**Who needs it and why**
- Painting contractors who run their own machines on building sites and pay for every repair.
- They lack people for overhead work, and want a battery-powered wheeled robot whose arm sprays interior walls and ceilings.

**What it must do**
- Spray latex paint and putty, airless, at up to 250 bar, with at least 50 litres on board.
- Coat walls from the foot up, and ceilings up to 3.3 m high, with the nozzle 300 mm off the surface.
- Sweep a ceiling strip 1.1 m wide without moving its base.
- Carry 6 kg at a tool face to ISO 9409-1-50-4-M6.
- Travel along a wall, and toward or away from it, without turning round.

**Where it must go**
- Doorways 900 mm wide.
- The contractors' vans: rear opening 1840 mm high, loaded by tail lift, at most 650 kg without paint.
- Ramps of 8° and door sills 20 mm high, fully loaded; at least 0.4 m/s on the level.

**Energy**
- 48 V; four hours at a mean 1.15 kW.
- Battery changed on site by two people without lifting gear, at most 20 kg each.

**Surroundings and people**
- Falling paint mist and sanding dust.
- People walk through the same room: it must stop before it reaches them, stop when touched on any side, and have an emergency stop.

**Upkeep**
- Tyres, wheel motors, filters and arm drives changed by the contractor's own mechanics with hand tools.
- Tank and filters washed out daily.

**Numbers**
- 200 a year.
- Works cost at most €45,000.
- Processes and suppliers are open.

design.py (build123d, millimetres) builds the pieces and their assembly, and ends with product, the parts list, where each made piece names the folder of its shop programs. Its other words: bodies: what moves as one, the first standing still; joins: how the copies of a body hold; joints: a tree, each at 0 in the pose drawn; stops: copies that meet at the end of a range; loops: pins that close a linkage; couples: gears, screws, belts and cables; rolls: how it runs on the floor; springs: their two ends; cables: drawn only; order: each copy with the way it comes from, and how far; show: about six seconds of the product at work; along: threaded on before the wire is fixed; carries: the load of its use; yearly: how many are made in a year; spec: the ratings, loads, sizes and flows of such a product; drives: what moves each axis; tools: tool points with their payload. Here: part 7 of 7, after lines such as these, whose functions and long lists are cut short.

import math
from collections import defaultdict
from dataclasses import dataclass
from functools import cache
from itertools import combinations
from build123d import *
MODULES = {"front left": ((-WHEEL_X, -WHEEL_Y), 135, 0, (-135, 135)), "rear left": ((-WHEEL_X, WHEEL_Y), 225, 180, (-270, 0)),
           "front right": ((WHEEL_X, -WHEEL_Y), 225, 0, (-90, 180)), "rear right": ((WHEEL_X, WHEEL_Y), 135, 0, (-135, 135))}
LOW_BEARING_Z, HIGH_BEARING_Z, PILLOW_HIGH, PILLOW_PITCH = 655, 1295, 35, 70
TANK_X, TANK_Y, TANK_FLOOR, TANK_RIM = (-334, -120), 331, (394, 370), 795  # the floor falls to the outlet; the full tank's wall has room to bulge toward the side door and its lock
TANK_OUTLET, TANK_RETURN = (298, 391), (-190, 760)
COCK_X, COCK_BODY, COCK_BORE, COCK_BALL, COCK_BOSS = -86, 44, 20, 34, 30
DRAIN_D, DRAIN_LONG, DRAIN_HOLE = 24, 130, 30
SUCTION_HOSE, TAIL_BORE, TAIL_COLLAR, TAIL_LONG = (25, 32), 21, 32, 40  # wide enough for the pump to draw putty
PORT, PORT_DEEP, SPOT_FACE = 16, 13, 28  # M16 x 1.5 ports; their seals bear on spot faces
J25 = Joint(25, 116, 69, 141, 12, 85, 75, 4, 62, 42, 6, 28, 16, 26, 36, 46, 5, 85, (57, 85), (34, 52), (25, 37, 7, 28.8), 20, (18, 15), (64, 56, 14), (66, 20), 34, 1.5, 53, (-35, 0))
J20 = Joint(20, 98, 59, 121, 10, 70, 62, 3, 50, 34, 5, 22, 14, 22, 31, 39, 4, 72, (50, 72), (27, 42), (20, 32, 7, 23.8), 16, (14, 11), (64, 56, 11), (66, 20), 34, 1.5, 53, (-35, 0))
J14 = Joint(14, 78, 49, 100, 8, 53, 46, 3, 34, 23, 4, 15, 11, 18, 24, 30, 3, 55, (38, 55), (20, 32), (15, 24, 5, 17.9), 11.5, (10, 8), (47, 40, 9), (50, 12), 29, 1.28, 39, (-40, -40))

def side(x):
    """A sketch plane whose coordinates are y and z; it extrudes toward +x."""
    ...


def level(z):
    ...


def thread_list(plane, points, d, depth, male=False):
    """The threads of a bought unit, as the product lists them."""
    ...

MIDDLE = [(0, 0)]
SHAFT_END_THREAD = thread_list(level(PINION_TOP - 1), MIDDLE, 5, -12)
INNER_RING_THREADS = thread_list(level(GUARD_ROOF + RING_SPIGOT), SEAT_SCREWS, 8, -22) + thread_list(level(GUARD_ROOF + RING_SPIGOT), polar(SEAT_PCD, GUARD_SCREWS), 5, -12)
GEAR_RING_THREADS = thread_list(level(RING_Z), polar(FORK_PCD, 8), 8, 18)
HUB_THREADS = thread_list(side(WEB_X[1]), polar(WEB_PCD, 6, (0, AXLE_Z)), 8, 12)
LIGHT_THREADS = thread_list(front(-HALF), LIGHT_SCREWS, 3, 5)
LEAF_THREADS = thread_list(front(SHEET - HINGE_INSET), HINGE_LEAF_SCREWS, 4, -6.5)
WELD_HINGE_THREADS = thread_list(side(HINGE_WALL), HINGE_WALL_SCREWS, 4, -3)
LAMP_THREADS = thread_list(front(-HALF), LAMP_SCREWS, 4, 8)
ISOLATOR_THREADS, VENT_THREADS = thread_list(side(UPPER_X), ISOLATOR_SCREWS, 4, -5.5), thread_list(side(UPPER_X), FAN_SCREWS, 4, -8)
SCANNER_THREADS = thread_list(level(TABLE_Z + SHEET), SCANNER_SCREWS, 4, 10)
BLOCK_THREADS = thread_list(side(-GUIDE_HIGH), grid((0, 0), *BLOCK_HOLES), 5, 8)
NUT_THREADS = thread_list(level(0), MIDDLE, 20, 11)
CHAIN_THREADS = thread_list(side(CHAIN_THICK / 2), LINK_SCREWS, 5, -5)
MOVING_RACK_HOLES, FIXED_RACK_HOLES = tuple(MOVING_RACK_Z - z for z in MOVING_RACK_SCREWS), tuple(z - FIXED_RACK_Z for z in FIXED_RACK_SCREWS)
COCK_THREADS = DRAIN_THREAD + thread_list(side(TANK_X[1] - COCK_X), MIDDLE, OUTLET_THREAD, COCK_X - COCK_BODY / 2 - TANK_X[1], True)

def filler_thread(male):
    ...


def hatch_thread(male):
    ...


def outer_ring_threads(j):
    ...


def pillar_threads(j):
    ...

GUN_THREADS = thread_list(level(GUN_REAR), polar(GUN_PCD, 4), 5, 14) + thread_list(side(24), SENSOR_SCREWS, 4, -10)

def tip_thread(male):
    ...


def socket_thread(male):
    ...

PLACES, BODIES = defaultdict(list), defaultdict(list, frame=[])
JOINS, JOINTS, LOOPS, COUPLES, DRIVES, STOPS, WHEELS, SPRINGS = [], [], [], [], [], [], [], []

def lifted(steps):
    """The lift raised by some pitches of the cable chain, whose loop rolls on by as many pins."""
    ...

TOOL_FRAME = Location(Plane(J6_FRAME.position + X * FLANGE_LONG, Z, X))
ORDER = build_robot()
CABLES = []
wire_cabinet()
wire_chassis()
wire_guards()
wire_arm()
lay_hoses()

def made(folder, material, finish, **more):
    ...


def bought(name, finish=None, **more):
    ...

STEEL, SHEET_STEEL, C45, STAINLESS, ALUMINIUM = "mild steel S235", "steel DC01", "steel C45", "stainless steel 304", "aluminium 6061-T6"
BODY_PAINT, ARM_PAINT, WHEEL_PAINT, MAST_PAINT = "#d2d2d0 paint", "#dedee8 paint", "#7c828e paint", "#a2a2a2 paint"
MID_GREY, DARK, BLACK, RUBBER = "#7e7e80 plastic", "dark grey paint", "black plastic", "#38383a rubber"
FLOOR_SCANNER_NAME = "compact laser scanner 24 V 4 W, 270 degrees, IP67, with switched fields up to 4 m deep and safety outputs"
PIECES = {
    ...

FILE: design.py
    "Slewing ring": bought("slewing ring 60 x 224 x 24, sealed, 110 teeth module 2", "steel", grams=1900, threads=INNER_RING_THREADS),
    "Slewing gear": bought("slewing ring 60 x 224 x 24, sealed, 110 teeth module 2", "steel", grams=3600, threads=GEAR_RING_THREADS),
    "Slip ring": bought("slip ring, 3 x 30 A (60 A peak) and 8 x 2 A, sealed", BLACK, grams=330),
    "Slip ring rotor": bought("slip ring, 3 x 30 A (60 A peak) and 8 x 2 A, sealed", BLACK, grams=90),
    "Steering motor": bought("servo gear motor 48 V 200 W, planetary gearbox 32:1, multi-turn absolute encoder", WHEEL_PAINT, grams=2300),
    "Steering shaft": bought("servo gear motor 48 V 200 W, planetary gearbox 32:1, multi-turn absolute encoder", "steel", grams=100, threads=SHAFT_END_THREAD),
    "End washer": bought("shaft end washer 5.3 x 20 x 2", "zinc steel", grams=5),
    "Hub motor": bought("hub gear motor 48 V 750 W, planetary gearbox 40:1, spring brake with latching hand release, encoder", WHEEL_PAINT, grams=5200),
    "Hub flange": bought("hub gear motor 48 V 750 W, planetary gearbox 40:1, spring brake with latching hand release, encoder", "steel", grams=900, threads=HUB_THREADS),
    "Wheel bearing inner": bought("BEARING 6204"),
    "Wheel bearing outer": bought("BEARING 6204"),
    "Side panel": made("side_panel", SHEET_STEEL, BODY_PAINT),
    "Rear panel": made("rear_panel", SHEET_STEEL, BODY_PAINT),
    "Table": made("table", SHEET_STEEL, BODY_PAINT),
    "Lower door": made("lower_door", SHEET_STEEL, BODY_PAINT),
    "Upper door": made("upper_door", SHEET_STEEL, BODY_PAINT),
    "Side door": made("side_door", SHEET_STEEL, BODY_PAINT),
    "Housing": made("housing", SHEET_STEEL, BODY_PAINT),
    "Cabinet shell": made("cabinet_shell", SHEET_STEEL, BODY_PAINT),
    "Cabinet floor": made("cabinet_floor", SHEET_STEEL, BODY_PAINT),
    "Cabinet roof": made("cabinet_roof", SHEET_STEEL, BODY_PAINT),
    "Scanner bay": made("scanner_bay", SHEET_STEEL, BODY_PAINT),
    "Door rebate": made("door_rebate", SHEET_STEEL, BODY_PAINT),
    "Door seal": bought("hollow door seal profile 14 wide, FREE 31, joined to a frame, self-adhesive", RUBBER, grams=260, material="rubber EPDM"),
    "Bay grommet": bought("split sealing grommet for a 16 mm hole and two 5 mm cables", RUBBER, grams=2, material="rubber EPDM"),
    "Shroud": made("shroud", SHEET_STEEL, BODY_PAINT),
    "Button panel": made("button_panel", SHEET_STEEL, "#8c8c8a paint"),
    "Housing front": made("housing_front", SHEET_STEEL, BODY_PAINT),
    "Housing back": made("housing_back", SHEET_STEEL, BODY_PAINT),
    "Scanner cover": made("scanner_cover", SHEET_STEEL, BODY_PAINT),
    "Cover backing": made("cover_backing", SHEET_STEEL, BODY_PAINT),
    "Strike stile": made("strike_stile", STEEL, BODY_PAINT),
    "Hinge stile": made("hinge_stile", STEEL, BODY_PAINT),
    "Side stile": made("side_stile", STEEL, BODY_PAINT),
    "Backplate": made("backplate", ALUMINIUM, "aluminium"),
    "Hinge arm": bought("concealed hinge, screw-on", "zinc steel", grams=35),
    "Hinge leaf": bought("concealed hinge, screw-on", "zinc steel", grams=55, threads=LEAF_THREADS),
    "Weld hinge arm": bought("concealed hinge, weld-on", "zinc steel", grams=35, threads=WELD_HINGE_THREADS),
    "Weld hinge leaf": bought("concealed hinge, weld-on", BODY_PAINT, grams=55, material=STEEL),
    "Butt hinge leaf": bought("butt hinge 46 x 50", MID_GREY, grams=35),
    "Butt hinge flap": bought("butt hinge 46 x 50", MID_GREY, grams=45),
    "Lock plate": bought("quarter-turn cabinet lock with handle, gasket and spring detent, zinc alloy", "#e4e6ea paint", grams=130),
    "Lock handle": bought("quarter-turn cabinet lock with handle, gasket and spring detent, zinc alloy", "#e4e6ea paint", grams=100),
    "Lock cam": bought("quarter-turn cabinet lock with handle, gasket and spring detent, zinc alloy", "zinc steel", grams=50),
    "Cable bush 6": bought("nylon cable bush (grommet) for a 5.5 mm hole", BLACK, grams=0.2, material="PA6"),
    "Cable bush 14": bought("nylon cable bush (grommet) for a 14 mm hole", BLACK, grams=0.8, material="PA6"),
    "Cable bush 16": bought("nylon cable bush (grommet) for a 16 mm hole", BLACK, grams=1, material="PA6"),
    "Cable bush 34": bought("nylon cable bush (grommet) for a 34 mm hole", BLACK, grams=2, material="PA6"),
    "Cable bush 44": bought("nylon cable bush (grommet) for a 44 mm hole", BLACK, grams=3, material="PA6"),
    "Edge grommet": bought("split membrane cable entry (grommet) 205 x 34, IP65", RUBBER, grams=45, material="rubber EPDM"),
    "Clinch nut M3": bought("CLINCH M3"),
    "Clinch nut M4": bought("CLINCH M4"),
    "Rivet nut M4": bought("flush steel rivet nut M4", "zinc steel", grams=1.2, threads=thread_list(level(0), MIDDLE, 4, -10)),
    "Rivet nut M5": bought("flush steel rivet nut M5", "zinc steel", grams=1.8, threads=thread_list(level(0), MIDDLE, 5, -12)),
    "Door stop": bought("rubber door stop 13 x 30 x 12 with steel insert", RUBBER, grams=6, material="rubber EPDM"),
    "Lamp": bought("LED signal lamp 24 V 4 W, 124 x 124", "#62f5a8 plastic", grams=220, threads=LAMP_THREADS),
    "Light bar": bought("LED status bar 24 V 2 W", "#3fe84a plastic", grams=20, threads=LIGHT_THREADS),
    "Scanner": bought("laser scanner 24 V 5 W, 270 degrees, with safety outputs and Ethernet", "#55565a plastic", grams=400, threads=SCANNER_THREADS),
    "Arm scanner": bought(FLOOR_SCANNER_NAME, "#a2a2a2 plastic", grams=180),
    "Floor scanner": bought(FLOOR_SCANNER_NAME, "#a2a2a2 plastic", grams=180),
    "Scanner pad": made("scanner_pad", STEEL, BODY_PAINT),
    "Scanner hanger": made("scanner_hanger", STEEL, BODY_PAINT),
    "Scanner spacer": bought("spacer 4.3 x 10 x 30", "aluminium", grams=5),
    "Isolator": bought("rotary isolator switch 125 A DC", MID_GREY, grams=520, threads=ISOLATOR_THREADS),
    "Vent": bought("louvred fan grille 86 x 86 with filter mat and gasket, IP54", "#4a4a4c plastic", grams=40, threads=VENT_THREADS),
    "Fan": bought("fan 80 x 25, 24 V 2 W", BLACK, grams=85),
    "Finger guard": bought("wire finger guard 80", "chrome", grams=15),
    "Start button": bought("lit push button 22 mm, 24 V, green", "#8ff0a0 plastic", grams=45, threads=thread_list(level(0), MIDDLE, 22, -12, True)),
    "Pause button": bought("lit push button 22 mm, 24 V, yellow", "#f4f020 plastic", grams=45, threads=thread_list(level(0), MIDDLE, 22, -12, True)),
    "Reset button": bought("lit push button 22 mm, 24 V, red", "#e01018 plastic", grams=45, threads=thread_list(level(0), MIDDLE, 22, -12, True)),
    "Emergency stop": bought("emergency stop button 22 mm, two channels", "#c82028 plastic", grams=45, threads=thread_list(level(0), MIDDLE, 22, -12, True)),
    "Rescue switch": bought("key switch 22 mm, spring return, two channels, IP65", BLACK, grams=70, threads=thread_list(level(0), MIDDLE, 22, -12, True)),
    "Release button": bought("guarded push button 22 mm, 60 V DC 6 A, IP65, blue", "blue plastic", grams=45, threads=thread_list(level(0), MIDDLE, 22, -12, True)),
    "Button nut": bought("ring nut M22 x 1", BLACK, grams=3, threads=thread_list(level(0), MIDDLE, 22, 5)),
    "Standoff": bought("STANDOFF M5x12"),
    "Computer": bought("industrial computer 24 V 40 W", DARK, grams=1800),
    "Arm controller": bought("six-axis arm controller 48 V 35 A, 60 A peak, CAN FD, with braking resistor, safe torque off, brake release input and current monitor with two-channel output", "aluminium", grams=2200),
    "Steering drive": bought("two-axis servo drive 48 V, 2 x 20 A peak, safe torque off", DARK, grams=900),
    "Wheel drive": bought("servo drive 48 V, 60 A peak, with brake output and safe torque off", DARK, grams=900),
    "Lift drive": bought("servo drive 48 V, 60 A peak, with brake output, brake release input, safe torque off and current monitor with two-channel output", DARK, grams=900),
    "Pump drive": bought("brushless motor drive 48 V, 80 A peak, safe torque off", DARK, grams=1000),
    "Converter": bought("DC converter 48 V to 24 V 240 W", "aluminium", grams=800),
    "Safety relay": bought("configurable two-channel safety relay 24 V with monitored reset, contact strip input, field switching, speed monitor, delayed outputs and fieldbus", "yellow plastic", grams=400),
    "IO module": bought("fieldbus input and output module 24 V", "light grey plastic", grams=300),
    "Router": bought("wireless router 24 V with five Ethernet ports", DARK, grams=300),
    "Fuse holder": bought("fuse holder with 125 A fuse", BLACK, grams=150),
    "Control fuse": bought("fuse holder 10 x 38 with 10 A DC fuse, terminals to 25 mm2", BLACK, grams=60),
    "Release fuse": bought("fuse holder 10 x 38 with 4 A DC fuse, terminals to 25 mm2", BLACK, grams=60),
    "Wrist fuse": bought("fuse holder 10 x 38 with 10 A DC fuse", BLACK, grams=60),
    "Contactor": bought("DC contactor 150 A, 24 V coil, with precharge and mirror contact", BLACK, grams=430),
    "Terminal block": bought("distribution block 48 V 160 A, plus and minus, with branch fuses", "light grey plastic", grams=350),
    "Mast foot": made("mast_foot", STEEL, MAST_PAINT),
    "Mast column": made("mast_column", STEEL, MAST_PAINT),
    "Side column": made("side_column", STEEL, MAST_PAINT),
    "Mast web": made("mast_web", STEEL, MAST_PAINT),
    "Motor plate": made("motor_plate", STEEL, MAST_PAINT),
    "Rack seat": made("rack_seat", STEEL, MAST_PAINT),
    "Mast head": made("mast_head", STEEL, MAST_PAINT),
    "Nut block": made("nut_block", ALUMINIUM, "aluminium"),
    "Stage": made("stage", ALUMINIUM, "aluminium"),
    "Carriage": made("carriage", ALUMINIUM, "aluminium"),
    "Gusset": made("gusset", ALUMINIUM, "aluminium"),
    "Shelf": made("shelf", ALUMINIUM, "aluminium"),
    "Shelf plug": bought("rubber blanking plug for a 70 mm hole", "#b4b4b4 rubber", grams=20, material="rubber EPDM"),
    "Arm connector": bought("keyed panel connector with hood and cable glands, 2 x 70 A, 16 A and 4 signal poles", DARK, grams=120),
    "Cable clamp": bought("nylon cable clamp for two cables, 9 and 4.5", BLACK, grams=3, material="PA6"),
    "Hose clamp": bought("two-shell hose clamp DIN 3015 for a 13 mm hose", BLACK, grams=16, material="PP"),
    "Chain spacer": made("chain_spacer", ALUMINIUM, "aluminium"),
    "Switch hood": made("switch_hood", ALUMINIUM, "aluminium"),
    "Stage cover": made("stage_cover", SHEET_STEEL, "#b4b7cc paint"),
    "Stage cap": made("stage_cap", SHEET_STEEL, "#b4b7cc paint"),
    "Chain bracket": made("chain_bracket", STEEL, MAST_PAINT),
    "Limit flag": made("limit_flag", STEEL, "zinc steel"),
    "Stop ring": bought("polyurethane stop ring 31 x 50 x 10", RUBBER, grams=15, material="TPU"),
    "Idler pin": made("idler_pin", "alloy steel 42CrMo4", "blackened steel"),
    "Idler": made("idler", C45, "blackened steel"),
    "Idler bearing inner": bought("BEARING 6001"),
    "Idler bearing outer": bought("BEARING 6001"),
    "Shaft circlip": bought("circlip DIN 471 12 x 1", "blackened steel", grams=0.5, material="spring steel", flexible=True),
    "Bore circlip": bought("circlip DIN 472 28 x 1.2", "blackened steel", grams=1.8, material="spring steel", flexible=True),
    "Mast rail": bought("profile rail size 20 x 1300", "steel", grams=2870),
    "Stage rail": bought("profile rail size 20 x 1060", "blackened steel", grams=2340),
    "Guide block": bought("linear guide block size 20, with wipers", "steel", grams=300, threads=BLOCK_THREADS),
    "Fixed rack": bought("gear rack module 2, 20 x 20 x 550, four threads in its back", "blackened steel", grams=1500, threads=thread_list(side(0), [(0, z) for z in FIXED_RACK_HOLES], 6, 13)),
    "Moving rack": bought("gear rack module 2, 20 x 20 x 550, tapped back", "blackened steel", grams=1500, threads=thread_list(side(0), [(0, z) for z in MOVING_RACK_HOLES], 6, 13)),
    "Ball screw": bought("ball screw 25 x 10 with flanged nut, ends machined", "steel", grams=2500, threads=thread_list(level(HIGH_BEARING_Z + PILLOW_HIGH), MIDDLE, 20, 14, True)),
    "Ball nut": bought("ball screw 25 x 10 with flanged nut, ends machined", "steel", grams=480),
    "Support block": bought("ball screw support bearing unit, 20 mm", "blackened steel", grams=900),
    "Support race": bought("ball screw support bearing unit, 20 mm", "steel", grams=100),
    "Lock nut": bought("bearing lock nut M20 x 1", "blackened steel", grams=25, threads=NUT_THREADS),
    "Coupling": bought("bellows coupling with clamp hubs 16 x 16, 25 N m, for 0.2 mm offset", "aluminium", grams=130),
    "Lift motor": bought("servo gear motor 48 V 750 W, planetary gearbox 3:1, spring brake, multi-turn encoder", DARK, grams=6000),
    "Lift shaft": bought("servo gear motor 48 V 750 W, planetary gearbox 3:1, spring brake, multi-turn encoder", "steel", grams=110),
    "Limit switch": bought("inductive limit switch 24 V, range 8 mm", "#4fe05a plastic", grams=30),
    "Cover spacer": bought("spacer 4.3 x 9 x 15", "aluminium", grams=2),
    "Chain link": bought("nylon cable chain link 20 x 43, pitch 56", BLACK, grams=35, material="PA6"),
    "Chain end": bought("nylon cable chain end link with two M5 inserts", BLACK, grams=40, threads=CHAIN_THREADS, material="PA6"),
    "Tank body": made("tank_body", STAINLESS, "stainless steel"),
    "Tank top": made("tank_top", STAINLESS, "stainless steel"),
    "Tank foot": made("tank_foot", STAINLESS, "stainless steel"),
    "Tank socket": made("tank_socket", STAINLESS, "stainless steel"),
    "Outlet socket": made("outlet_socket", STAINLESS, "stainless steel"),
    "Filter cap": made("filter_cap", STAINLESS, "stainless steel"),
    "Tank lid": made("tank_lid", STAINLESS, "#26282a paint"),
    "Tank wall": made("tank_wall", STAINLESS, "stainless steel"),
    "Tank port wall": made("tank_port_wall", STAINLESS, "stainless steel"),
    "Lid gasket": made("lid_gasket", "rubber EPDM", RUBBER),
    "Filler neck": bought("stainless weld neck 76.2, threaded for its cap", "stainless steel", grams=120, threads=filler_thread(False), material=STAINLESS),
    "Filler cap": bought("vented filler cap 76", BLACK, grams=70, threads=filler_thread(True)),
    "Hatch neck": bought("stainless weld neck 152.4, threaded for its cap", "stainless steel", grams=210, threads=hatch_thread(False), material=STAINLESS),
    "Hatch cap": bought("hand hole cap 152 with captive EPDM seal", BLACK, grams=190, threads=hatch_thread(True)),
    "Tank cock": bought("three-way ball valve DN20, T bore, stainless, PTFE seats, with male thread M24 x 1.5, hose tail, stops and long handle", "stainless steel", grams=520, threads=COCK_THREADS, material=STAINLESS),
    "Cock ball": bought("three-way ball valve DN20, T bore, stainless, PTFE seats, with male thread M24 x 1.5, hose tail, stops and long handle", "stainless steel", grams=80),
    "Cock handle": bought("three-way ball valve DN20, T bore, stainless, PTFE seats, with male thread M24 x 1.5, hose tail, stops and long handle", "stainless steel", grams=150),
    "Drain pipe": bought("stainless pipe nipple M24 x 1.5 x 130", "stainless steel", grams=170, threads=thread_list(level(DRAIN_LONG), MIDDLE, DRAIN_D, -14, True)),
    "Drip pan": bought("polypropylene drip pan 140 x 20", BLACK, grams=40, material="PP"),
    "Tank screw": bought("ISO7380 M4x10", "stainless steel", material=STAINLESS),
    "Suction filter body": made("suction_filter_body", STAINLESS, "stainless steel"),
    "Column filter body": made("column_filter_body", STAINLESS, "stainless steel"),
    "Block filter body": made("block_filter_body", STAINLESS, "stainless steel"),
    "Filter stand": made("filter_stand", STEEL, BODY_PAINT),
    "Filter element": bought("stainless mesh filter element 28 x 96", "stainless steel", grams=40),
    "Suction strainer": bought("coarse stainless mesh strainer 28 x 96", "stainless steel", grams=40),
    "Hose tail": bought("stainless weld-on hose tail 25", "stainless steel", grams=65, material=STAINLESS),
    "Cap ring": bought("ORING 35x3"),
    "Back-up ring": bought("split PTFE back-up ring 35.2 x 40 x 1.3", "white plastic", grams=0.8, material="PTFE", flexible=True),
    "Nipple": bought("hose nipple M16 x 1.5 with captive seal, 25 MPa, stainless", "stainless steel", grams=50, threads=thread_list(level(0), MIDDLE, PORT, -10, True)),
    "Pressure sensor": bought("pressure sensor 0 to 40 MPa, 24 V, with captive seal", "stainless steel", grams=120, threads=thread_list(level(0), MIDDLE, PORT, -10, True)),
    "Return valve": bought("relief and return valve 25 MPa, 24 V, open without power, with hand override and captive seal", "stainless steel", grams=300, threads=thread_list(level(0), MIDDLE, PORT, -10, True)),
    "Level sensor": bought("ultrasonic level sensor 24 V", "stainless steel", grams=70, threads=thread_list(level(0), MIDDLE, PORT, -10, True)),
    "Pump": bought("airless piston pump 25 MPa with brushless motor 48 V 1800 W", "#2f5d9b paint", grams=32000),
    "Shoulder": made("shoulder", "aluminium A356", ARM_PAINT),
    "Upper arm": made("upper_arm", "aluminium A356", ARM_PAINT),
    "Forearm": made("forearm", "aluminium A356", ARM_PAINT),
    "Wrist": made("wrist", "aluminium A356", ARM_PAINT),
    "Arm base": made("arm_base", ALUMINIUM, ARM_PAINT),
    "Tool flange": made("tool_flange", ALUMINIUM, ARM_PAINT),
    "Sealing plug": bought("stainless sealing plug 13 x 4, pressed in with sealant", "stainless steel", grams=3),
    "Tool socket": bought("keyed panel socket M12, IP67, 4 x 12 A, M16 x 1.5 stud with captive seal", "nickel", grams=18, threads=thread_list(level(0), MIDDLE, PORT, -10, True) + socket_thread(True)),
    "Tool plug": bought("keyed angled plug M12, IP67, on the gun's lead", BLACK, grams=15, threads=socket_thread(False)),
    "Gun adapter": made("gun_adapter", ALUMINIUM, "aluminium"),
    "Gun plug": made("gun_plug", ALUMINIUM, "aluminium"),
    "Upper clamp front": made("upper_clamp_front", ALUMINIUM, "aluminium"),
    "Upper clamp back": made("upper_clamp_back", ALUMINIUM, "aluminium"),
    "Fore clamp front": made("fore_clamp_front", ALUMINIUM, "aluminium"),
    "Fore clamp back": made("fore_clamp_back", ALUMINIUM, "aluminium"),
    "Hose bush": bought("slit nylon hose bush (grommet) 14 x 20 x 36", BLACK, grams=7, material="PA6"),
    "Label holder": bought("screw-on label holder 16 x 44", "#dedee8 plastic", grams=25),
    "Gun": bought("automatic airless spray gun 25 MPa, spring closed, swivel inlet, sealed solenoid 48 V with CAN input, looped through", "#bdbdba paint", grams=1500, threads=GUN_THREADS + tip_thread(True)),
    "Tip guard": bought("tip guard 7/8-14 with reversible tip", "#bdbdba paint", grams=110, threads=tip_thread(False)),
    "Head sensor": bought("camera and distance sensor 48 V, CAN", "#b4b4b4 paint", grams=320),
    "Dowel": bought("ISO2338 6x12"),
    "Large driver board": made("large_driver_board", "FR4", "green"),
    "Small driver board": made("small_driver_board", "FR4", "green"),
    "Power terminal": bought("solder-in screw terminal M3, 50 A, tinned brass", "brass", grams=3, material="brass C360"),
    "Bus socket": bought("keyed two-pole board connector JST GH, with its plug", "white plastic", grams=0.3),
    "Large motor plug": bought("keyed three-pole in-line plug and socket MR30, 15 A, 30 A peak, on leads", "yellow plastic", grams=3),
    "Small motor plug": bought("keyed three-pole in-line plug and socket, pitch 2.5, 5 A, on leads", "white plastic", grams=0.8),
    "Brake plug": bought("keyed two-pole in-line plug and socket, pitch 2, 2 A, on leads", "white plastic", grams=0.4),
    "Motor case 25": made("motor_case_25", ALUMINIUM, "aluminium"),
    "Shield 25": made("shield_25", ALUMINIUM, "aluminium"),
    "Wave spring 25": bought("wave spring washer for a 37 mm bearing, FREE 2.4, 60 N at 1", "blackened steel", grams=0.8),
    "Notch liner 25": bought("nylon edge strip (open grommet), cut to the notch of shield 25", BLACK, grams=0.2, material="PA6"),
    "Lead guide 25": made("lead_guide_25", "PA12", "white plastic"),
    "Rotor shaft 25": made("rotor_shaft_25", C45, "steel"),
    "Cable tube 25": made("cable_tube_25", ALUMINIUM, "aluminium"),
    "Cap gasket 25": made("cap_gasket_25", "foam", "#8a8a90 rubber"),
    "Joint cap 25": made("joint_cap_25", "PC-ABS", "#dedee8 plastic"),
    "Output bearing inner 25": bought("crossed roller bearing, sealed, for gear size 25", "steel", grams=270),
    "Output bearing outer 25": bought("crossed roller bearing, sealed, for gear size 25", "steel", grams=420, threads=outer_ring_threads(J25)),
    "Circular spline 25": bought("strain wave reducer size 25, 100:1, high torque component set", "steel", grams=190),
    "Flexspline 25": bought("strain wave reducer size 25, 100:1, high torque component set", "steel", grams=70),
    "Wave generator 25": bought("strain wave reducer size 25, 100:1, high torque component set", "steel", grams=150),
    "Stator 25": bought("frameless motor 48 V 400 W, stator and rotor", "copper", grams=520),
    "Rotor 25": bought("frameless motor 48 V 400 W, stator and rotor", "blackened steel", grams=140),
    "Brake 25": bought("spring brake 48 V for gear size 25", "blackened steel", grams=230),
    "Brake disc 25": bought("spring brake 48 V for gear size 25", "steel", grams=40),
    "Ball bearing inner 25": bought("ball bearing 6805-2RS, with contact seals", "steel", grams=8),
    "Ball bearing outer 25": bought("ball bearing 6805-2RS, with contact seals", "steel", grams=14),
    "Motor encoder ring 25": bought("magnetic absolute encoder ring, bonded NdFeB, nonius 32/31, 1.5 mm poles, on a steel hub bored H6, for the motor, size 25", BLACK, grams=12),
    "Output encoder ring 25": bought("magnetic absolute encoder ring, bonded NdFeB, nonius 32/31, 1.5 mm poles, on a steel hub bored H6, size 25", BLACK, grams=14),
    "Shaft seal 25": bought("V-ring shaft seal for joint size 25", RUBBER, grams=1, material="rubber NBR"),
    "Joint dowel 25": bought("ISO2338 5x28"),
    "Tube bush 25": bought("flanged nylon cable bush (grommet) 13 x 15", BLACK, grams=0.3, material="PA6"),
    "Pillar 25": bought("hexagon spacer M3 x 6 with a long stud, size 25", "brass", grams=2, threads=pillar_threads(J25)),
    "Dark seal 25": bought("face lip seal, dark, for joint size 25", "#4a4a52 rubber", grams=12, material="rubber NBR"),
    "Pale seal 25": bought("face lip seal, pale, for joint size 25", "#dcdce4 rubber", grams=12, material="rubber NBR"),
    "Motor case 20": made("motor_case_20", ALUMINIUM, "aluminium"),
    "Shield 20": made("shield_20", ALUMINIUM, "aluminium"),
    "Wave spring 20": bought("wave spring washer for a 32 mm bearing, FREE 2.4, 50 N at 1", "blackened steel", grams=0.7),
    "Notch liner 20": bought("nylon edge strip (open grommet), cut to the notch of shield 20", BLACK, grams=0.2, material="PA6"),
    "Lead guide 20": made("lead_guide_20", "PA12", "white plastic"),
    "Rotor shaft 20": made("rotor_shaft_20", C45, "steel"),
    "Cable tube 20": made("cable_tube_20", ALUMINIUM, "aluminium"),
    "Cap gasket 20": made("cap_gasket_20", "foam", "#8a8a90 rubber"),
    "Joint cap 20": made("joint_cap_20", "PC-ABS", "#dedee8 plastic"),
    "Output bearing inner 20": bought("crossed roller bearing, sealed, for gear size 20", "steel", grams=170),
    "Output bearing outer 20": bought("crossed roller bearing, sealed, for gear size 20", "steel", grams=240, threads=outer_ring_threads(J20)),
    "Circular spline 20": bought("strain wave reducer size 20, 100:1, high torque component set", "steel", grams=110),
    "Flexspline 20": bought("strain wave reducer size 20, 100:1, high torque component set", "steel", grams=40),
    "Wave generator 20": bought("strain wave reducer size 20, 100:1, high torque component set", "steel", grams=80),
    "Stator 20": bought("frameless motor 48 V 250 W, stator and rotor", "copper", grams=320),
    "Rotor 20": bought("frameless motor 48 V 250 W, stator and rotor", "blackened steel", grams=80),
    "Brake 20": bought("spring brake 48 V for gear size 20", "blackened steel", grams=190),
    "Brake disc 20": bought("spring brake 48 V for gear size 20", "steel", grams=35),
    "Ball bearing inner 20": bought("ball bearing 6804-2RS, with contact seals", "steel", grams=7),
    "Ball bearing outer 20": bought("ball bearing 6804-2RS, with contact seals", "steel", grams=11),
    "Motor encoder ring 20": bought("magnetic absolute encoder ring, bonded NdFeB, nonius 32/31, 1.5 mm poles, on a steel hub bored H6, for the motor, size 20", BLACK, grams=12),
    "Output encoder ring 20": bought("magnetic absolute encoder ring, bonded NdFeB, nonius 32/31, 1.5 mm poles, on a steel hub bored H6, size 20", BLACK, grams=14),
    "Shaft seal 20": bought("V-ring shaft seal for joint size 20", RUBBER, grams=1, material="rubber NBR"),
    "Joint dowel 20": bought("ISO2338 4x24"),
    "Tube bush 20": bought("flanged nylon cable bush (grommet) 10 x 11", BLACK, grams=0.3, material="PA6"),
    "Pillar 20": bought("hexagon spacer M3 x 6 with a long stud, size 20", "brass", grams=2, threads=pillar_threads(J20)),
    "Dark seal 20": bought("face lip seal, dark, for joint size 20", "#4a4a52 rubber", grams=10, material="rubber NBR"),
    "Motor case 14": made("motor_case_14", ALUMINIUM, "aluminium"),
    "Shield 14": made("shield_14", ALUMINIUM, "aluminium"),
    "Wave spring 14": bought("wave spring washer for a 24 mm bearing, FREE 2.4, 25 N at 1", "blackened steel", grams=0.4),

    "Notch liner 14": bought("nylon edge strip (open grommet), cut to the notch of shield 14", BLACK, grams=0.2, material="PA6"),
    "Lead guide 14": made("lead_guide_14", "PA12", "white plastic"),
    "Rotor shaft 14": made("rotor_shaft_14", C45, "steel"),
    "Cable tube 14": made("cable_tube_14", ALUMINIUM, "aluminium"),
    "Cap gasket 14": made("cap_gasket_14", "foam", "#8a8a90 rubber"),
    "Joint cap 14": made("joint_cap_14", "PC-ABS", "#b9b9c4 plastic"),
    "Output bearing inner 14": bought("crossed roller bearing, sealed, for gear size 14", "steel", grams=65),
    "Output bearing outer 14": bought("crossed roller bearing, sealed, for gear size 14", "steel", grams=115, threads=outer_ring_threads(J14)),
    "Circular spline 14": bought("strain wave reducer size 14, 100:1, high torque component set", "steel", grams=45),
    "Flexspline 14": bought("strain wave reducer size 14, 100:1, high torque component set", "steel", grams=15),
    "Wave generator 14": bought("strain wave reducer size 14, 100:1, high torque component set", "steel", grams=28),
    "Stator 14": bought("frameless motor 48 V 100 W, stator and rotor", "copper", grams=150),
    "Rotor 14": bought("frameless motor 48 V 100 W, stator and rotor", "blackened steel", grams=40),
    "Brake 14": bought("spring brake 48 V for gear size 14", "blackened steel", grams=75),
    "Brake disc 14": bought("spring brake 48 V for gear size 14", "steel", grams=15),
    "Ball bearing inner 14": bought("ball bearing 6802-2RS, with contact seals", "steel", grams=3),
    "Ball bearing outer 14": bought("ball bearing 6802-2RS, with contact seals", "steel", grams=4),
    "Motor encoder ring 14": bought("magnetic absolute encoder ring, bonded NdFeB, nonius 32/31, 1.28 mm poles, on a steel hub bored H6, for the motor, size 14", BLACK, grams=8),
    "Output encoder ring 14": bought("magnetic absolute encoder ring, bonded NdFeB, nonius 32/31, 1.28 mm poles, on a steel hub bored H6, size 14", BLACK, grams=9),
    "Shaft seal 14": bought("V-ring shaft seal for joint size 14", RUBBER, grams=1, material="rubber NBR"),
    "Joint dowel 14": bought("ISO2338 3x20"),
    "Tube bush 14": bought("flanged nylon cable bush (grommet) 7 x 8", BLACK, grams=0.3, material="PA6"),
    "Pillar 14": bought("hexagon spacer M3 x 6 with a long stud, size 14", "brass", grams=2, threads=pillar_threads(J14)),
    "Dark seal 14": bought("face lip seal, dark, for joint size 14", "#4a4a52 rubber", grams=7, material="rubber NBR"),
    "Pale seal 14": bought("face lip seal, pale, for joint size 14", "#dcdce4 rubber", grams=7, material="rubber NBR"),
    "Set screw M8x12": bought("ISO4026 M8x12"),
    "Set screw M3x8": bought("ISO4026 M3x8"),
    "Button screw M3x6": bought("ISO7380 M3x6"),
    "Button screw M3x14": bought("ISO7380 M3x14"),
    "Button screw M4x6": bought("ISO7380 M4x6"),
    "Button screw M4x8": bought("ISO7380 M4x8"),
    "Button screw M4x10": bought("ISO7380 M4x10"),
    "Button screw M4x12": bought("ISO7380 M4x12"),
    "Button screw M4x16": bought("ISO7380 M4x16"),
    "Button screw M4x20": bought("ISO7380 M4x20"),
    "Button screw M4x22": bought("ISO7380 M4x22"),
    "Button screw M4x25": bought("ISO7380 M4x25"),
    "Button screw M5x8": bought("ISO7380 M5x8"),
    "Button screw M5x10": bought("ISO7380 M5x10"),
    "Button screw M5x12": bought("ISO7380 M5x12"),
    "Button screw M5x14": bought("ISO7380 M5x14"),
    "Button screw M5x16": bought("ISO7380 M5x16"),
    "Cap screw M3x10": bought("ISO4762 M3x10"),
    "Cap screw M3x12": bought("ISO4762 M3x12"),
    "Cap screw M3x20": bought("ISO4762 M3x20"),
    "Cap screw M3x30": bought("ISO4762 M3x30"),
    "Cap screw M3x35": bought("ISO4762 M3x35"),
    "Cap screw M4x10": bought("ISO4762 M4x10"),
    "Cap screw M4x12": bought("ISO4762 M4x12"),
    "Cap screw M4x16": bought("ISO4762 M4x16"),
    "Cap screw M4x22": bought("ISO4762 M4x22"),
    "Cap screw M4x25": bought("ISO4762 M4x25"),
    "Cap screw M4x35": bought("ISO4762 M4x35"),
    "Cap screw M4x45": bought("ISO4762 M4x45"),
    "Cap screw M5x16": bought("ISO4762 M5x16"),
    "Cap screw M5x20": bought("ISO4762 M5x20"),
    "Cap screw M5x22": bought("ISO4762 M5x22"),
    "Cap screw M5x25": bought("ISO4762 M5x25"),
    "Cap screw M5x35": bought("ISO4762 M5x35"),
    "Cap screw M5x45": bought("ISO4762 M5x45"),
    "Cap screw M6x14": bought("ISO4762 M6x14"),
    "Cap screw M6x16": bought("ISO4762 M6x16"),
    "Cap screw M6x20": bought("ISO4762 M6x20"),
    "Cap screw M6x25": bought("ISO4762 M6x25"),
    "Cap screw M6x30": bought("ISO4762 M6x30"),
    "Cap screw M6x45": bought("ISO4762 M6x45"),
    "Cap screw M8x14": bought("ISO4762 M8x14"),
    "Cap screw M8x16": bought("ISO4762 M8x16"),
    "Cap screw M8x20": bought("ISO4762 M8x20"),
    "Cap screw M8x22": bought("ISO4762 M8x22"),
    "Cap screw M8x25": bought("ISO4762 M8x25"),
    "Cap screw M8x30": bought("ISO4762 M8x30"),
    "Cap screw M8x45": bought("ISO4762 M8x45"),
    "Countersunk screw M3x10": bought("ISO10642 M3x10"),
    "Countersunk screw M5x16": bought("ISO10642 M5x16"),
    "Countersunk screw M6x20": bought("ISO10642 M6x20"),
}


product = {
    "name": "Wall and ceiling spraying robot",
    "yearly": 200,
    "pieces": PIECES,
    "bodies": dict(BODIES),
    # Glue is retaining compound on round seats and contact cement on rubber. The screws of rocker, wheel modules, lift and arm go in with thread locker.
    "joins": JOINS,
    "joints": JOINTS,
    "stops": STOPS,
    "couples": COUPLES,
    "springs": SPRINGS,
    "drives": DRIVES,
    # The arm's rating at its flange; the spray head, 2.9 kg, is part of it.
    "tools": [{"on": "Tool flange-1", "at": list(TOOL_FRAME.position), "payload_kg": 6}],
    "rolls": {"along": [0, 1, 0], "wheels": WHEELS},
    "loops": LOOPS,
    # 48 V, 125 A: battery, fuse, isolator, two contactors in series, distribution block (25 mm2). Its fused branches (2 x 4 mm2, pump 2 x 6 mm2) feed
    #   two steering drives (2 x 20 A peak, four 200 W motors), two wheel drives and the lift drive (60 A peak, 750 W each), the pump drive (80 A peak)
    #   and the arm controller. Each motor's cable also holds its encoder's and its brake's cores; those of the hub motors pass slip rings.
    # 48 V, 35 A, 60 A peak (2 x 4 mm2): arm controller, cable chain, arm connector, then from lug to lug through J1 to J3, with the CAN pair.
    # 48 V, 7 A, 12 A peak (1.5 mm2): arm controller, the 10 A wrist fuse, a third core of the arm's cable, past J1 to J3, then from lug to lug through the wrists
    #   to the tool socket, the gun and the head sensor; it returns to J3's minus lug. No thin lead hangs on the 35 A rail.
    #   Each board drives its brake and its motor through keyed plugs (J1 and J2 10 A, 17 A peak; J3 6.3 A, 10.5 A peak; wrists 3.5 A peak; the
    #   large board is laid out for 17 A and the small one for 4 A) and reads both encoder rings.
    # 48 V, 4 A: the release fuse, ahead of the contactors, and through the two release buttons the release inputs of arm controller and lift drive.
    # 24 V, 10 A: the converter, fed ahead of the contactors through its own 10 A fuse. Computer, router, safety relay with four scanners, the rescue switch and
    #   the return valve, and input and output module with start and pause, light bar, lamp, fan, two limit switches, level and pressure sensors, the battery's CAN
    #   and its latch's sensor, without which no drive starts. The slot scanner's data goes through the router to the computer.
    # Fields: the safety relay switches the floor scanners' fields by the direction of travel, through their leads, and watches the wheels' speed. At 0.5 m/s the
    #   field reaches 0.8 m past the bumper, and the robot stops in 0.17 m (80 ms, then 1 m/s2). Where a wall leaves no room for that field ahead, it creeps at 0.1 m/s;
    #   so it does for its first 0.4 m, since wheels and battery box shade wedges up to 0.35 m deep inside the ring of fields.
    #   While the arm works, the field outreaches the gun by 2.2 m (1.6 m/s for 0.68 s, and 1.1 m of reach), to 3.4 m past the bumper, or ends just short of a wall.
    #   The controller keeps arm, gun and hose above z 280; the gun tilts down for the wall's foot.
    # Stop: the emergency stop and the scanners open the safety relay. It opens the return valve at once, the gun closes, and the drives ramp down (wheels 1 m/s2
    #   at most, as in all driving); after 0.6 s it takes their torque off and drops both contactors, and the brakes close. A contact strip does so without delay:
    #   from 0.1 m/s the robot runs on 7 mm (2 to close the strip, 30 ms, then 2.5 m/s2), within the bumper's 8.5.
    #   A touch that shows in the current of an arm joint or the lift opens the relay without delay too.
    #   Only the reset button closes the relay again, and only if both contactors' mirror contacts show them open.
    # Rescue: while the key switch is held, strips, scanners and current monitors are bridged (never the emergency stop), the pump stays off, and wheels, lift and arm can be
    #   jogged at 50 mm/s. With the contactors open, a held release button lifts the arm's or the lift's brakes with the windings shorted, so that they give slowly.
    #   With no battery at all, the hub motors' levers free the wheels, and about 140 N push the robot.
    # Earth: pump, filters and tank are bonded to the deck's earth screw, and the chassis to the floor by its strap.
    # Air: the fan blows filtered air into the control cabinet, and it leaves by the filtered vent in the right wall; door, cable entry and scanner bay are sealed.
    #   The pump's heat leaves by the louvres and the mast's window.
    # Paint: tank, three-way cock with its drain, strainer, pump, two pressure filters, cable chain, both link clamps, gun; the return valve leads back to the tank.
    "cables": CABLES,
    "order": ORDER,
    "show": [{"move": {**lifted(0), "J1": 90, "J5": -90}, "seconds": 0.9},
             {"move": {"J2": -60, "J3": 95, "J4": 35, "J6": 90}, "seconds": 0.9},
             *({"move": lifted(k), "seconds": 0.16, "steady": True} for k in range(1, 9)),
             {"move": {"roll": 800, "J2": -20, "J3": 30, "J4": -80, "J6": 0}, "seconds": 1.5},
             *({"move": lifted(k), "seconds": 0.16, "steady": True} for k in range(7, -1, -1)),
             {"move": {f"{name} steer": -90 for name in MODULES}, "seconds": 0.8}],
    "carries": [{"on": ["Tank body-1"], "newtons": 1000}],  # 57 litres of putty
    "spec": {"grams": 590000, "size": [None, 780, None], "volts": 48, "watts": 1150, "run_hours": 4, "mates": [["Tool flange-1", "PCD 50"]],
             "loads": [{"in": f"{kind} filter body-1", "bar": 250} for kind in ("Column", "Block")],
             "flows": [{"of": "water", "bar": 0.1, "in": [TANK_X[1] + 2, *TANK_OUTLET], "out": [COCK_X + COCK_BODY / 2 + TAIL_LONG - 2, *TANK_OUTLET],
                        "open": {"tank cock": 0}, "shut": {"tank cock": 90}, "bore": COCK_BORE - 1}]},
}
